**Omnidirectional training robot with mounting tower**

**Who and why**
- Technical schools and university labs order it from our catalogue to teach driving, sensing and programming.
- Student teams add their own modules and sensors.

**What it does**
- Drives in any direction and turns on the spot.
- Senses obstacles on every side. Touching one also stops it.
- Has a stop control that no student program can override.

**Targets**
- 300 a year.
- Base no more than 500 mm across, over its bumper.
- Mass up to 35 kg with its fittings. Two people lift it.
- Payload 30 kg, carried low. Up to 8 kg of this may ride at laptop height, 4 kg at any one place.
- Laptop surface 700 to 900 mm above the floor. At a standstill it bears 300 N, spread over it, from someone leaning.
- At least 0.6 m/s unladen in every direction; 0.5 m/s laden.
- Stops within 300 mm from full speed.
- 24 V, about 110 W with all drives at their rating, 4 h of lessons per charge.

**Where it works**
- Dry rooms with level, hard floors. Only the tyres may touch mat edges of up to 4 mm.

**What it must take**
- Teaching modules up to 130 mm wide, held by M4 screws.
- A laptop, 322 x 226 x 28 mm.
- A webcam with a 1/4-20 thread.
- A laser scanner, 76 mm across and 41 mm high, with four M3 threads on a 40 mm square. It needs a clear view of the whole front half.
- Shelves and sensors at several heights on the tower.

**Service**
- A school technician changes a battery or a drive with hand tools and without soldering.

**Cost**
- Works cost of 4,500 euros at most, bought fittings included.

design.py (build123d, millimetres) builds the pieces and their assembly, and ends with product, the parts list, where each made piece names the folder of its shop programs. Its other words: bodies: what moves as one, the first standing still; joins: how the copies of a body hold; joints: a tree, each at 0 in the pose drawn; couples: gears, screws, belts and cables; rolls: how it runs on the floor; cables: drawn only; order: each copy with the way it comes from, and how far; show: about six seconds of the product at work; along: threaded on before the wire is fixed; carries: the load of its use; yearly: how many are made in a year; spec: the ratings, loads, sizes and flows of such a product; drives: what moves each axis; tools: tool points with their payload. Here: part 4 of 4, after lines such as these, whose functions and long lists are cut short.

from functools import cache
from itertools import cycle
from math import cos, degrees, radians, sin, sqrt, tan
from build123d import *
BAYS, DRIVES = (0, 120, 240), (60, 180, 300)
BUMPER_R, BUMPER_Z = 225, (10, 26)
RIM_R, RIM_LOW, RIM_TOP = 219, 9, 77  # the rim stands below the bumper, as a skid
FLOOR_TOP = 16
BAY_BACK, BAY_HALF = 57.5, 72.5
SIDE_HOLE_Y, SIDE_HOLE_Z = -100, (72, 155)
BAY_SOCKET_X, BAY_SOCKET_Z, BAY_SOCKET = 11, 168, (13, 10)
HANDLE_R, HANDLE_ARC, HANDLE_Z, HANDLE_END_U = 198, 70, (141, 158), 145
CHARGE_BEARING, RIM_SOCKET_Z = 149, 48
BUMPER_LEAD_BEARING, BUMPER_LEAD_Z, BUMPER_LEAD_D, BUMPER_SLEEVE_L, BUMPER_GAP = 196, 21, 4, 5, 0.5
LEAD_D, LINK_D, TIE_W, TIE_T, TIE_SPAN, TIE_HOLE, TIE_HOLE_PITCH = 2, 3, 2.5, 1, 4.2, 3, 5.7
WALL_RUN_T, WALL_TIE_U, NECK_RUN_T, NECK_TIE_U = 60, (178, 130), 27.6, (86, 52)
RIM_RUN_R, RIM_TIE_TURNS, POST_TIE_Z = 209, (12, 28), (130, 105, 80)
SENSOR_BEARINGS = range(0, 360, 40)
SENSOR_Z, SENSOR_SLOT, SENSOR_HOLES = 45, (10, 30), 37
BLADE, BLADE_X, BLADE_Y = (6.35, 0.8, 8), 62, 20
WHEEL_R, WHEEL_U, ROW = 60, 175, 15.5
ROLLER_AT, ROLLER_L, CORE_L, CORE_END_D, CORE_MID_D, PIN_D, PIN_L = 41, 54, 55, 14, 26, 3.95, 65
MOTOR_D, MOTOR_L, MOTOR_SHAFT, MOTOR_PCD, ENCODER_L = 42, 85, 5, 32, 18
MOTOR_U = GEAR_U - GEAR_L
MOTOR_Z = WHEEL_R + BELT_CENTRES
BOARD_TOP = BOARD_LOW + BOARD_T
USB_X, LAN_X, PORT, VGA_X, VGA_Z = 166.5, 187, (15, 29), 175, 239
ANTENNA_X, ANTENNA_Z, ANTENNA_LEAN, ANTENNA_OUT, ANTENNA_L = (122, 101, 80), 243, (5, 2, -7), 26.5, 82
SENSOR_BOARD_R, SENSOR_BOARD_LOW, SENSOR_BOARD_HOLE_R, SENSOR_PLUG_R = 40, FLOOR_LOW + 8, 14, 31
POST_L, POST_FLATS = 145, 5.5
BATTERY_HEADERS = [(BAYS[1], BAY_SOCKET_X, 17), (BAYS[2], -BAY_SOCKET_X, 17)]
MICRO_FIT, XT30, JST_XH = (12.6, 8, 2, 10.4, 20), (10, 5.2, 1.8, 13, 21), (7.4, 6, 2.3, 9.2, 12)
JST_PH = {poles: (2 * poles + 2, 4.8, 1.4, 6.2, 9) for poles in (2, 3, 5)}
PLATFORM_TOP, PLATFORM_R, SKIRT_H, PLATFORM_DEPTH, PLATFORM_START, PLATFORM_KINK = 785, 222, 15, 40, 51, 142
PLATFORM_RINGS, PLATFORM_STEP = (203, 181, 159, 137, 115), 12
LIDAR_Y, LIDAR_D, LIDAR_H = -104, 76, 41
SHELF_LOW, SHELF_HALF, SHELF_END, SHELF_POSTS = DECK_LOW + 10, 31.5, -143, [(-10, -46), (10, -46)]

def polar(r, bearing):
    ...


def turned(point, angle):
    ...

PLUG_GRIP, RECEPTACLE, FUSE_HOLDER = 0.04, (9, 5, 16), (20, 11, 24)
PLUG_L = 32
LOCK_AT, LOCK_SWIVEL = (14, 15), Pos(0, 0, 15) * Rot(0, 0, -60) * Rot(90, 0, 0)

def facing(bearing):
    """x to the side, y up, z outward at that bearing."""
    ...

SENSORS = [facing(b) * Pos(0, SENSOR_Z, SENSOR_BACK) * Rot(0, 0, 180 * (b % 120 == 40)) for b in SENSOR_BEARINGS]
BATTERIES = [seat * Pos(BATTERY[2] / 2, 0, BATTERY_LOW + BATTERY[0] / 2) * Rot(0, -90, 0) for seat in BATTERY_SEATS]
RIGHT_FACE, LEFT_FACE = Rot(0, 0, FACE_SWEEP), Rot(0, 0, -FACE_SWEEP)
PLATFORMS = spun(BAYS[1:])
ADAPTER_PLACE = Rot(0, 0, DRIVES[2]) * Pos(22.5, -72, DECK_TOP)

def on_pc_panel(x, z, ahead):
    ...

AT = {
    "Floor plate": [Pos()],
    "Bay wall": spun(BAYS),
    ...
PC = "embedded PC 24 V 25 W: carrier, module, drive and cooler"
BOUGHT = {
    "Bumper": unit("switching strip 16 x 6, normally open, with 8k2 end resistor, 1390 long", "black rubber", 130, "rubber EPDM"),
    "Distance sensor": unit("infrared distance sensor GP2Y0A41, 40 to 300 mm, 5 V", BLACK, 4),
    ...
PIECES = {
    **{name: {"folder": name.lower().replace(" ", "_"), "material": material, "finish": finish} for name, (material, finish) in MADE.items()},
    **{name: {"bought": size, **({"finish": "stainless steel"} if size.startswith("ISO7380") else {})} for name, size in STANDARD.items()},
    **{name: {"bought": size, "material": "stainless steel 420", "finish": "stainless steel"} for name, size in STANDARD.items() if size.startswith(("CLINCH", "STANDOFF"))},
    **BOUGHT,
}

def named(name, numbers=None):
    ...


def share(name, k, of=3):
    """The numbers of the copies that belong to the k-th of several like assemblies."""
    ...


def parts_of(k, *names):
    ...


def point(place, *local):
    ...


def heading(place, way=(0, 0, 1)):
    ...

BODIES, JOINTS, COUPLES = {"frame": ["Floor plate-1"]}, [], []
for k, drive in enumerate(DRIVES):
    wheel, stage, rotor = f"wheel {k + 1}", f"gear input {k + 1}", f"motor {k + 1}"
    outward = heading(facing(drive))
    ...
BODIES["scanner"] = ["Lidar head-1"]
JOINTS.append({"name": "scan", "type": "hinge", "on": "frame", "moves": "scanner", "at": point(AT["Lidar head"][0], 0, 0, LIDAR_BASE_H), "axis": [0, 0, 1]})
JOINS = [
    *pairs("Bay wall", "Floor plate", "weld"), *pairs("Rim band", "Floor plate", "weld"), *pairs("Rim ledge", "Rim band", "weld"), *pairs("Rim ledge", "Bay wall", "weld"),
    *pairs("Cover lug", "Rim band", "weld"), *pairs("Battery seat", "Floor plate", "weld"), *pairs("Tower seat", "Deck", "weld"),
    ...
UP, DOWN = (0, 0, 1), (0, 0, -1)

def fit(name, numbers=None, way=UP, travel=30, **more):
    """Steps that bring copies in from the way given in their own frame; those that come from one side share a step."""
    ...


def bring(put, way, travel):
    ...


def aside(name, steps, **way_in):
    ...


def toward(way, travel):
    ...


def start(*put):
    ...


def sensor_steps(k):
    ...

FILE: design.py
def roller_steps(n):
    ends = (2 * n - 1, 2 * n)
    return [start(f"Roller core-{n}"), *fit("Roller tread", [n], travel=65), *fit("Roller bush", ends, travel=15), *fit("Roller pin", [n], travel=75), *fit("Thrust washer", ends, travel=10)]


def wheel_steps(k):
    """Each row is closed on the bench, with its nuts in their pockets, and then goes on the hub."""
    steps = [start(f"Wheel hub-{k + 1}")]
    for row in (2 * k, 2 * k + 1):
        inner, outer = share("Wheel cheek", row, 6)
        out = heading(AT["Wheel cheek"][outer - 1])
        bench = [start(f"Wheel cheek-{inner}"), *[step for n in share("Roller core", row, 6) for step in aside(f"roller {n}", roller_steps(n), **toward(out, 40))], bring([f"Wheel cheek-{outer}"], out, 30),
                 *fit("Cheek nut", share("Cheek nut", row, 6), travel=10), *fit("Cheek screw", share("Cheek screw", row, 6))]
        steps += [*aside(f"row {row + 1}", bench, **toward(out, 50)), *fit("Hub screw", share("Hub screw", row, 6))]
    return steps


def drive_steps(k):
    out, inward = heading(facing(DRIVES[k])), heading(facing(DRIVES[k]), DOWN)
    far, near = share("Bearing outer ring", k)

    def each(name, way=UP, travel=30):
        return fit(name, share(name, k), way, travel)

    def bearing(n):
        return bring([f"Bearing outer ring-{n}", f"Bearing inner ring-{n}"], inward, 45)

    support = [start(f"Bearing housing-{k + 1}"), bearing(far), *each("Outer spacer", DOWN, 40), *each("Inner spacer", DOWN, 40), bearing(near), *each("Circlip", DOWN), *each("Wheel shaft", DOWN, 90)]
    steps = [
        start(f"Drive flange-{k + 1}"), *each("Flange dowel"), bring(parts_of(k, "Gear housing", "Gear input", "Gear output"), inward, 40), *each("Gear screw"),
        *each("Gear key", (0, 1, 0), 3), *each("Coupling hub"), *each("Shaft set screw"),
        *aside(f"motor bracket {k + 1}", [start(f"Motor bracket-{k + 1}"), *each("Bracket nut", travel=10)], **toward(inward, 50)),
        *each("Bracket screw"), bring(parts_of(k, "Motor", "Motor rotor", "Encoder"), out, 40), *each("Motor screw"),
        *each("Motor pulley"), *each("Motor pulley screw"), *each("Gear pulley", DOWN), *each("Gear pulley screw"),
        {"put": [f"Belt-{k + 1}"], "in_place": "wound"},  # looped over the pulleys with the motor slid down, then tensioned
        *each("Coupling disc"), *aside(f"wheel support {k + 1}", support, **toward(out, 40)), *each("Housing screw", travel=100),
        *each("Hub spacer", travel=50), *each("Key", (0, 1, 0), 10), *aside(f"omni wheel {k + 1}", wheel_steps(k), **toward(out, 70)), *each("End washer"), *each("Wheel screw"),
    ]
    return [*aside(f"drive {k + 1}", steps, **toward(UP, 210)), *each("Flange bolt"), *each("Bracket bolt")]


def tower_steps():
    def plate(k, way_in):
        return aside(f"tower face {k + 1}", [start(f"Tower plate-{k + 1}"), *fit("Tower nut", share("Tower nut", k), travel=10)], **way_in)

    steps = [start("Tower corner-1"), *plate(0, toward(UP, 600)), *plate(1, toward(UP, 600)), bring(["Tower corner-2"], UP, 600), *plate(2, toward(UP, 600)), bring(["Tower corner-3"], UP, 600)]
    return [*aside("tower", [*steps, *fit("Tower rivet")], **toward(UP, 110)), *fit("Tower screw"), *fit("Spare screw"), *fit("Edge grommet", travel=10)]


def controller_steps():
    board = [start("Main board-1"), *fit("Docking plug", way=DOWN), *[bring(named(f"{size} terminal block") + named(f"{size} terminal buttons"), UP, 20) for size in ("Long", "Short")],
             *fit("Network socket"), *fit("Power plug"), *fit("Button plug"), *fit("Data plug")]
    pc = [f"{name}-1" for name in BOUGHT if BOUGHT[name]["bought"] == PC]
    panel = [start("PC panel-1"), *fit("Video socket", way=DOWN), *fit("Jack post"), *fit("Antenna socket", way=DOWN), *fit("Antenna nut"), *fit("Antenna")]
    shell = [start("Controller shell-1"), *fit("Power button"), *fit("Stop button"), *fit("Button nut")]
    steps = [
        start("Controller tray-1"), *fit("Board standoff", way=DOWN), *fit("Panel nut", travel=10), *fit("Shell nut", travel=10), *aside("main board", board, **toward(UP, 40)), bring(pc, UP, 60), *fit("Board screw"),
        *fit("IO panel", way=(0, -1, 0), travel=24), *aside("pc panel", panel, **toward(heading(LEFT_FACE, (0, -1, 0)), 24)), *fit("Panel screw"),
        *fit("Pillar"), *fit("Pillar screw"), *aside("shell", shell, **toward(UP, 140)), *fit("Shell top screw", travel=10), *fit("Shell side screw"),
    ]
    return [*aside("controller", steps, **toward(UP, 620)), *fit("Tray washer", travel=10), *fit("Tray screw", travel=15), *fit("Stay washer"), *fit("Stay screw")]


def platform_steps(k):
    steps = [start(f"Platform top-{k + 1}"), *fit("Platform rib", share("Platform rib", k, 2), DOWN, 50), *fit("Platform skirt", [k + 1], (0, -1, 0))]
    return [*aside(f"platform {k + 1}", steps, **toward(UP, 60)), *fit("Platform screw", [k + 1])]


ORDER = [
    start("Floor plate-1"), *fit("Floor standoff", way=DOWN), *fit("Adapter nut", travel=10),
    *fit("Battery seat"), *fit("Bay wall", travel=200), *fit("Rim band", travel=200), *fit("Cover lug", travel=50), *fit("Rim ledge", travel=130), *fit("Handle", way=(0, -1, 0), travel=70),
    *[step for k in range(len(SENSORS)) for step in sensor_steps(k)],
    *aside("sensor board", [start("Sensor board-1"), *fit("Sensor plug"), *fit("Bumper plug"), *fit("Link plug")], **toward(UP, 190)), *fit("Junction post"),
    *fit("Charge socket"), {"put": ["Charge socket nut-1"], "path": [heading(facing(CHARGE_BEARING), (0, 0, -16)), heading(facing(BAYS[1]), (-50, 0, 0)), [0, 0, 160]]},
    {"put": ["Bumper-1"], "in_place": "wound"},
    # The leads of sensors, bumper and link are plugged in and tied down before the drives go in over them.
    {"put": named("Floor tie") + named("Post tie"), "in_place": "threaded"},
    *fit("Adapter plate", travel=200), *fit("Adapter screw"),
    *[step for k in range(3) for step in drive_steps(k)],
    *fit("Bay socket"), *fit("Grommet"),
    # With the core still open, every lead of the chassis is plugged into the junction board.
    *aside("junction board", [start("Junction board-1"), *fit("Docking socket"), *fit("Drive plug"), *fit("Battery plug"), *fit("Charge plug"), *fit("Upper link plug")], **toward(UP, 40)), *fit("Junction screw"),
    *aside("deck", [start("Deck-1"), *fit("Tray standoff", way=DOWN), *fit("Shelf standoff", way=DOWN), *fit("Deck nut", travel=10), *fit("Tower seat")], **toward(UP, 40)),
    *fit("Deck screw", travel=12), *fit("Docking screw"),
    bring(named("Battery"), UP, 190), {"put": named("Battery strap"), "in_place": "threaded"},
    *[{"put": [f"{name}-{k + 1}"], "path": [heading(place, (0, 0, BLADE[2] + 2)), [0, 0, 60]]} for name in ("Battery receptacle", "Battery fuse") for k, place in enumerate(BATTERIES)],
    *fit("Drive cover", travel=130), *fit("Cover screw"),
    *tower_steps(), *controller_steps(), *platform_steps(0), *platform_steps(1),
    {"put": ["Platform bolt-1"], "path": [[12, 0, 0], [0, 0, -60]]}, {"put": ["Platform nut-1"], "path": [[-8, 0, 0], [0, 0, -60]]},
    *aside("lidar", [start("Lidar shelf-1"), bring(["Lidar base-1", "Lidar head-1"], UP, 20), *fit("Lidar screw")], **toward(UP, 30)), *fit("Shelf screw", travel=12), *fit("Lidar adapter", travel=20),
    *aside("camera", [start("Camera bracket-1"), *fit("Webcam"), *fit("Tripod screw")], **toward((0, -1, 0), 30)), *fit("Camera bracket screw", travel=15),
    *fit("Laptop"), *fit("Laptop strap", travel=40), *fit("Strap screw"), *fit("Strap nut", travel=60), *fit("Cable lock"), *fit("Network plug"), *fit("USB plug"), *fit("Tower tape"), *fit("Cover tape", travel=10),
]

# Cables


def lead(d, finish, *points):
    ends = [Vector(p) for p in points]
    ways = [(b - a).normalized() for a, b in zip(ends, ends[1:])]
    bends = [(a + b).normalized() for a, b in zip([ways[0], *ways], [*ways, ways[-1]])]
    return {"d": d, "finish": finish, "through": [["frame", [round(v, 1) for v in p], [round(v, 3) for v in w]] for p, w in zip(ends, bends)]}


def via(place, *points):
    return [point(place, *p) for p in points]


def along_rim(bearing, r, z):
    return (*polar(r, bearing), z)


def onto(name, n, *heights):
    """Down into the top of a board plug."""
    return via(AT[name][n - 1], *[(0, 0, 8 + h) for h in heights])


def from_header(name, n, size, x=0):
    """Out of the back of a plug that lies on its board."""
    return via(AT[name][n - 1], *[(x, -size[4] - out, size[1] / 2) for out in (0, 2)])


LEAD_Z, OVER_FOOT_Z, THROUGH_TIE = FLOOR_TOP + LEAD_D / 2, 20.6, (1.5, -1.5)
TURN_R, TURN_U = 7.5, 192  # from the rim into a drive housing


def beside_drive(drive, side, lane):
    """Inward through the ties on the floor of a drive housing. Two leads lie side by side: lane 1 is next to the wall, lane -1 next to the drive."""
    apart = lane * TIE_SPAN / 4
    wall, neck = [[(t + apart, u + along) for u in run for along in THROUGH_TIE] for t, run in ((WALL_RUN_T, WALL_TIE_U), (NECK_RUN_T, NECK_TIE_U))]
    corner = [(t, u - apart) for t, u in ((56 + apart / 2, 122), (44, 116), (33 + apart / 2, 110))]
    return via(facing(drive), *[(side * t, LEAD_Z, u) for t, u in [*wall, *corner, (NECK_RUN_T + apart, 100), *neck]])


def sensor_lead(k):
    """From the sensor's plug under its own ear or, from a bay, its neighbour's, along the floor of a drive housing, and under the pulleys to the sensor board."""
    bearing = SENSOR_BEARINGS[k]
    slot = bearing % 120 // 40
    drive, side, lane = bearing - bearing % 120 + 60, 1 if slot == 2 else -1, 1 if slot else -1
    tail, bend = 1 if slot == 0 else side, TURN_R - lane * TIE_SPAN / 4
    points = [along_rim(bearing + 2.6 * tail, 206.3, z) for z in (SENSOR_Z - 5, SENSOR_Z - 14)]
    if slot == 0:
        points += [along_rim(bearing + 4.5, RIM_RUN_R - 1, 22), *(along_rim(bearing + turn - degrees(along / RIM_RUN_R), RIM_RUN_R, LEAD_Z) for turn in RIM_TIE_TURNS for along in THROUGH_TIE),
                   along_rim(bearing + 36, RIM_RUN_R + 3, OVER_FOOT_Z)]
    else:
        points += [along_rim(bearing + 1.8 * tail, RIM_RUN_R - 0.5, 23.5)]
    for angle, z in ((70, OVER_FOOT_Z), (125, OVER_FOOT_Z - 0.3), (180, LEAD_Z + 1.5)):
        t, u = turned((bend, 0), angle)
        points += via(facing(drive), (side * (WALL_RUN_T + TURN_R + t), z, TURN_U + u))
    last = via(facing(drive), *([(-29, 19.5, 43), (-36, 23, 36), (-40.5, 25, 30)] if slot == 0 else [(side * 27.5, 20.5, 43)]))
    return lead(LEAD_D, "black rubber", *points, *beside_drive(drive, side, lane), *last, *from_header("Sensor plug", k + 1, JST_PH[3])[::-1])


def link_lead():
    """From the junction board round the front post, and down its inner side."""
    y = (POST_FLATS + LINK_D) / 2 - SENSOR_BOARD_HOLE_R
    down = [(0, y, z + along) for z in POST_TIE_Z for along in THROUGH_TIE]
    return lead(LINK_D, "grey rubber", *from_header("Upper link plug", 1, JST_PH[5]), (-9, -35, 167), (-6, -33, 158), (-6, -22, 153), (-5.5, -12, 147), (-1.5, -9, 138), *down, *onto("Link plug", 1, 20, 0))


def motor_leads(k):
    """Motor and encoder share the drive's plug."""
    ends = ((4, 5, MOTOR_U + MOTOR_L - 14), (3.5, -5, MOTOR_U + MOTOR_L + 3))
    return [lead(d, "grey rubber", *from_header("Drive plug", k + 1, MICRO_FIT, t / 2), *via(facing(DRIVES[k]), (t, MOTOR_Z + 26, u - 4), (t, MOTOR_Z + 26, u))) for d, t, u in ends]


def through_wall(bay, x):
    """Out through a grommet into a battery bay."""
    return via(facing(bay), (x, BAY_SOCKET_Z + 1.5, BAY_BACK - 4), (x, BAY_SOCKET_Z, BAY_BACK + 8))


def battery_leads(k):
    """Both cores of a battery pass one grommet."""
    bay, x, _ = BATTERY_HEADERS[k]
    leads = []
    for name, size, finish, apart in (("Battery fuse", FUSE_HOLDER, RED_LEAD, 2.5), ("Battery receptacle", RECEPTACLE, BLACK_LEAD, -2.5)):
        end = via(AT[name][k], (18 + apart, 0, size[2] + 2), (5, 0, size[2] + 8), (0, 0, size[2]))
        leads.append(lead(3, finish, *from_header("Battery plug", k + 1, XT30, apart), *through_wall(bay, x + apart), *via(facing(bay), (-2 * x, BAY_SOCKET_Z + 6 + apart, 78)), *end))
    return leads


def plug_tail(name, n):
    return via(AT[name][n - 1], (0, 0, PLUG_L), (0, 0, PLUG_L + 6))


# Supply: two 12 V batteries, each with a 15 A fuse on its plus blade, are put in series on the junction board. 24 V passes four poles each way of the docking plug: 17.4 A peak, 4.4 A a pole.
#   Charging: an outside 24 V lead charger of 2 A, by the socket in the rim, a resettable fuse and a diode. A resistor across the diode lets the charger see the batteries.
#   24 V switched, 3 A: through a fast 5 A fuse and transistor Q1 to the 5 V converter, to the PC (power lead; a 2.5 A fuse) and to the I/O terminals (an electronic fuse that limits at 2.1 A).
#     The power button starts it and the microcontroller holds it. At a second press, or under 21.5 V, the microcontroller has the PC shut down and then lets go. The button held for 4 s turns Q1 off in hardware.
#   24 V motor rail, 4.8 A rated and 14.4 A peak: precharged, measured, and closed by relay K1. A diode returns braking current to the batteries when K1 is open.
# Stop: the power button and the stop button (their leads) and the bumper (link lead) clear a latch that lies in series with the microcontroller's output in K1's coil, so no program can keep the rail closed.
#   1.4 s later, when the robot has been braked, the latch disables the bridges too. It is set again only with both buttons and the bumper free, by a new start from the microcontroller.
#   The stop button's contact opens, so that a broken lead stops the robot too.
#   5 V, 2 A: encoders, relay coils and the sensor board. 3.3 V, 0.3 A: one regulator on the main board and one on the sensor board.
# Motors 1 to 3 and the bay's motor socket: four bridges DRV8873 (10 A; a dead short at full speed draws 7.6), by the 4 mm leads and, to the bay, a 3.5 mm one. There is no holding brake.
#   The microcontroller reads each current and holds it, driving or braking, to 3.6 A for one second and to 1.2 A for good.
# Encoders 1 to 3 and the bay's encoder socket: timer inputs of the microcontroller, by the 3.5 mm leads.
# Distance sensors: inputs of the sensor board, by the 2 mm leads; its link lead carries 5 V, a serial line and the bumper's line to the junction board.
# Bumper: two comparators tell free from pressed or broken by its end resistor, and either trips the stop. The microcontroller reads it too.
# Fan, drive and antennas: fed by the PC carrier. The lidar has a USB port of the laptop, the webcam one of the PC.
# The battery leads are single cores of 1.5 mm2; every other lead holds its feed and return, and is drawn as one cable
BLACK_LEAD, RED_LEAD = "black rubber", "red rubber"
CABLES = [
    *[sensor_lead(k) for k in range(len(SENSORS))],
    lead(LEAD_D, BLACK_LEAD, *[along_rim(BUMPER_LEAD_BEARING, RIM_R - BUMPER_SLEEVE_L - r, BUMPER_LEAD_Z) for r in (0, 3)], *beside_drive(DRIVES[1], 1, -1), *via(facing(DRIVES[1]), (25, 19, 42.5), (18, 24.5, 38)),
         *from_header("Bumper plug", 1, JST_PH[2])[::-1]),
    link_lead(),
    *[cable for k in range(3) for cable in motor_leads(k)],
    *[lead(3.5, "grey rubber", *from_header("Drive plug", 4, MICRO_FIT, x / 5), (x + 2, 21 - BAY_BACK, BAY_SOCKET_Z + 2), (x, 12 - BAY_BACK, BAY_SOCKET_Z)) for x in (-BAY_SOCKET_X, BAY_SOCKET_X)],
    *battery_leads(0), *battery_leads(1),
    lead(3.2, BLACK_LEAD, *from_header("Charge plug", 1, JST_XH), *through_wall(120, -BAY_SOCKET_X), *via(facing(120), (0, 156, 72), (40, 140, 73), (63, 125, 81), (67, 110, 100), (68, 90, 126), (88, 62, 156)), *via(AT["Charge socket"][0], (0, 3, -28), (0, 0, -13))),
    # The button's lead lies in a loop, long enough to be plugged in with the shell held 140 above its place.
    lead(3, RED_LEAD, *via(AT["Power button"][0], (0, 0, -24), (0, 0, -29)), (140, 62, 226), (150, 85, 228), (138, 112, 230), (105, 120, 232), (70, 112, 234), (58, 88, 234), (70, 68, 232), *onto("Button plug", 1, 10, 0)),
    # The stop button's lead has such a loop too. It passes in front of the PC's fan and behind the tower.
    lead(3, RED_LEAD, *via(AT["Stop button"][0], (0, 0, -28), (0, 0, -33)), (-113, 50, 224), (-95, 46, 226), (-72, 42, 230), (-42, 60, 234), (-4, 74, 236), (28, 82, 236), (40, 98, 235), (28, 114, 234), (8, 114, 231), *onto("Button plug", 2, 10, 0)),
    lead(3, RED_LEAD, *onto("Power plug", 1, 0, 12), (-32, 135, 232), *via(LEFT_FACE, (-90, 119, BOARD_TOP + 22), (-90, 119, BOARD_TOP + 8))),
    lead(3, BLACK_LEAD, *onto("Data plug", 1, 0, 18), (-32, 140, 242), *via(LEFT_FACE, (-105, 119, BOARD_TOP + 26), (-105, 119, BOARD_TOP + 8))),
    lead(4, "grey rubber", *onto("Data plug", 2, 0, 14), (110, 85, 240), (40, 120, 250), (-50, 138, 250), *via(LEFT_FACE, (-120, 119, BOARD_TOP + 28), (-120, 119, BOARD_TOP + 8))),
    lead(2, BLACK_LEAD, *via(on_pc_panel(VGA_X, VGA_Z, 0), (0, 0, -0.7), (3, 0, -8)), *via(LEFT_FACE, (-156, 16, 230), (-150, 16, BOARD_TOP + 18), (-150, 16, BOARD_TOP + 8))),
    *[lead(1.2, BLACK_LEAD, *via(on_pc_panel(x, ANTENNA_Z, 0), (0, 0, 0.3), (0, -1, -5)), *via(LEFT_FACE, (-x, 12, 228), (-x, 13, BOARD_TOP))) for x in ANTENNA_X],
    lead(6, BLACK_LEAD, *plug_tail("Network plug", 2), (-138, -100, 787), (-122, -110, 774), (-100, -102, 767), (-75, -78, 767), (-42, -54, 775), (-14, -36, 782), (-5, -20, 782), (0, -2, 765), (0, 2, 700), (0, 2, 470), (-2, -4, 432), (-3, -22, 412),
         (-5, -34, 390), (-7, -30.2, 340), (-7, -30.2, 300), (-9, -32, 255), (-20, -40, 222), (-45, -40.5, 208), (-72, -40, 197), (-86, -49.5, 194.9), (-104, -58.6, 193), (-124, -64.5, 190.8), (-140, -65, 189), (-165, -58, 187), (-192, -52, 198), *plug_tail("Network plug", 1)[::-1]),
    # The laptop's USB lead runs down the tower to the lidar's adapter; the webcam's leaves the tower by an arch and runs under the controller to the PC.
    lead(3, BLACK_LEAD, *plug_tail("USB plug", 2), (-81, -102, 780), (-70, -96, 756), (-52, -75, 733), (-29, -55, 721), (-8, -32, 712), (-7, -15, 700), (-11, -7, 670), (-11, -6, 470), (-9, -14, 424), (-8, -30, 408),
         (-15, -41, 381), (-20, -36, 352), (-18, -28.4, 330), (-18, -28.4, 304), (-19, -30, 280), (-14, -38, 247), (-22, -43, 222), *via(ADAPTER_PLACE, (4, 24, 12), (4, 18, 8))),
    lead(8, BLACK_LEAD, (-83, -94, 795), (-82.5, -99.5, 788.5), (-81, -102, 781)),  # the ferrite on the laptop's USB lead, drawn as a thick cable
    lead(3, BLACK_LEAD, (26, -73, 503), (28, -68, 500), (36, -64, 494), (50, -58, 495), (48, -52, 508), (30, -42, 520), (8, -26, 518), (8, -13, 505), (9, -6, 470), (8, -4, 400), (0, 0, 300), (0, 0, 215),
         *via(facing(240), (0, 196, 7), (0, 189.5, 22), (0, 189.3, 58), (4, 184, 85)), (-112, 14, 177), (-160, 4, 172), (-204, -4, 166), (-222, -28, 166), (-214, -42, 186), (-204, -30, 200), *plug_tail("USB plug", 1)[::-1]),
    lead(3, BLACK_LEAD, (-14, LIDAR_Y + 35, SHELF_LOW + 12), (-18, LIDAR_Y + 46, SHELF_LOW + 13), (-30, -52, 214), *via(ADAPTER_PLACE, (0, 10, 29), (-2, 3, 23), (-2, 2, 15))),
    lead(3, "#b9b9b6 plastic", *via(AT["Cable lock"][0] * LOCK_SWIVEL, (0, 0, 14), (0, 0, 20)), (165, -103, 785), (161, -108, 770), (155, -106, 738), (149, -90, 688), (140, -55, 614), (133, 0, 519), (127, 70, 410), (119, 140, 315), (110, 170, 282), (93, 186, 260), (48, 196, 262), (-29, 224, 262),
         (-68, 246, 250), (9, 255, 245), (96, 251, 240), (164, 228, 232), (202, 186, 215), (208, 138, 190), (192, 116, 158), *[along_rim(122, HANDLE_R + r, z) for r, z in ((6, 141), (-3, 136), (-10, 146), (-6, 163))], (176, 126, 178), (181, 134, 201), (183, 135, 223),
         (184, 135, 254), (187, 135, 286), (193, 135, 303), (199, 135, 292), (194, 135, 262), (186, 135, 228)),
    lead(8, "#b9b9b6 plastic", (183, 135, 214), (185, 135, 231)),  # the ferrule that closes the eye of the lock's cable, drawn as a thick cable
]


def sideways(travel, scans):
    """Holonomic travel along x: the rear wheel rolls, the front wheels turn at half its rate, and their rollers take the rest."""
    move = {"roll": travel, "scan": 360 * scans}
    for k in (0, 2):
        move[f"wheel {k + 1}"] = round(-travel * cos(radians(DRIVES[k])) / radians(WHEEL_R))
        for n in share("Roller core", k):
            move[f"roller {n}"] = round(-travel * sin(radians(DRIVES[k])) / radians(WHEEL_R - ROLLER_AT))
    return move

PAYLOAD, PLATFORM_LOAD = 30, 4  # kg

product = {
    "name": "Omnidirectional training robot with tower",
    "yearly": 300,
    "pieces": PIECES,
    "bodies": BODIES,
    "joins": JOINS,
    "joints": JOINTS,
    "couples": COUPLES,
    # Wheels: 0.057 Nm rated and 0.19 Nm at the current limit, times 32, at an efficiency of 0.77
    "drives": [*({"joint": f"wheel {k + 1}", "by": parts_of(k, "Motor", "Motor rotor"), "rated": 1.4, "peak": 4.6, "speed": 675, "brake": False} for k in range(3)),
               {"joint": "scan", "by": ["Lidar base-1", "Lidar head-1"], "rated": 0.005, "peak": 0.01, "speed": 3600, "brake": False}],
    # Each platform may take 4 kg of it, anywhere on its face; at the worst place a wheel would lift at 1.1 m/s2.
    # Laden, the controller keeps to 0.5 m/s and 0.6 m/s2, and stops in 233 with its 50 ms of delay; unladen to 0.82 m/s and 1.5 m/s2, and stops in 265. The sensors see 290 ahead.
    # Unladen it stands to 16 degrees or 2.9 m/s2. Beyond that it comes down on the steel rim.
    "tools": [{"on": "Bay wall-1", "at": [0, SIDE_HOLE_Y, sum(SIDE_HOLE_Z) / 2], "payload_kg": PAYLOAD},
              *({"on": copy, "at": point(place, 0, -PLATFORM_RINGS[0], PLATFORM_TOP), "payload_kg": PLATFORM_LOAD} for copy, place in zip(named("Platform top"), PLATFORMS))],
    "rolls": {"along": [1, 0, 0], "wheels": [["wheel 2", *parts_of(1, "Roller tread")]]},
    "cables": CABLES,
    "order": ORDER,
    "show": [{"move": sideways(400, 2), "seconds": 1.5}, {"move": sideways(-400, 6), "seconds": 3}, {"move": sideways(0, 8), "seconds": 1.5}],
    # The payload in the bay, and someone who leans on both platforms while the robot stands
    "carries": [{"on": ["Bay wall-1"], "newtons": 300}, {"on": named("Platform top"), "newtons": 300}],
    # The first estimate: 20 kg for the robot, 5 kg for tower and platforms and 2.5 kg for laptop, lidar and webcam. The volumes give about 30.3 kg without leads.
    # 110 W with the three motors at their rating; in use it draws about half of that from its 216 Wh.
    "spec": {"size": [2 * BUMPER_R, 2 * BUMPER_R, None], "grams": 27500, "volts": 24, "watts": 110, "run_hours": 4},
}
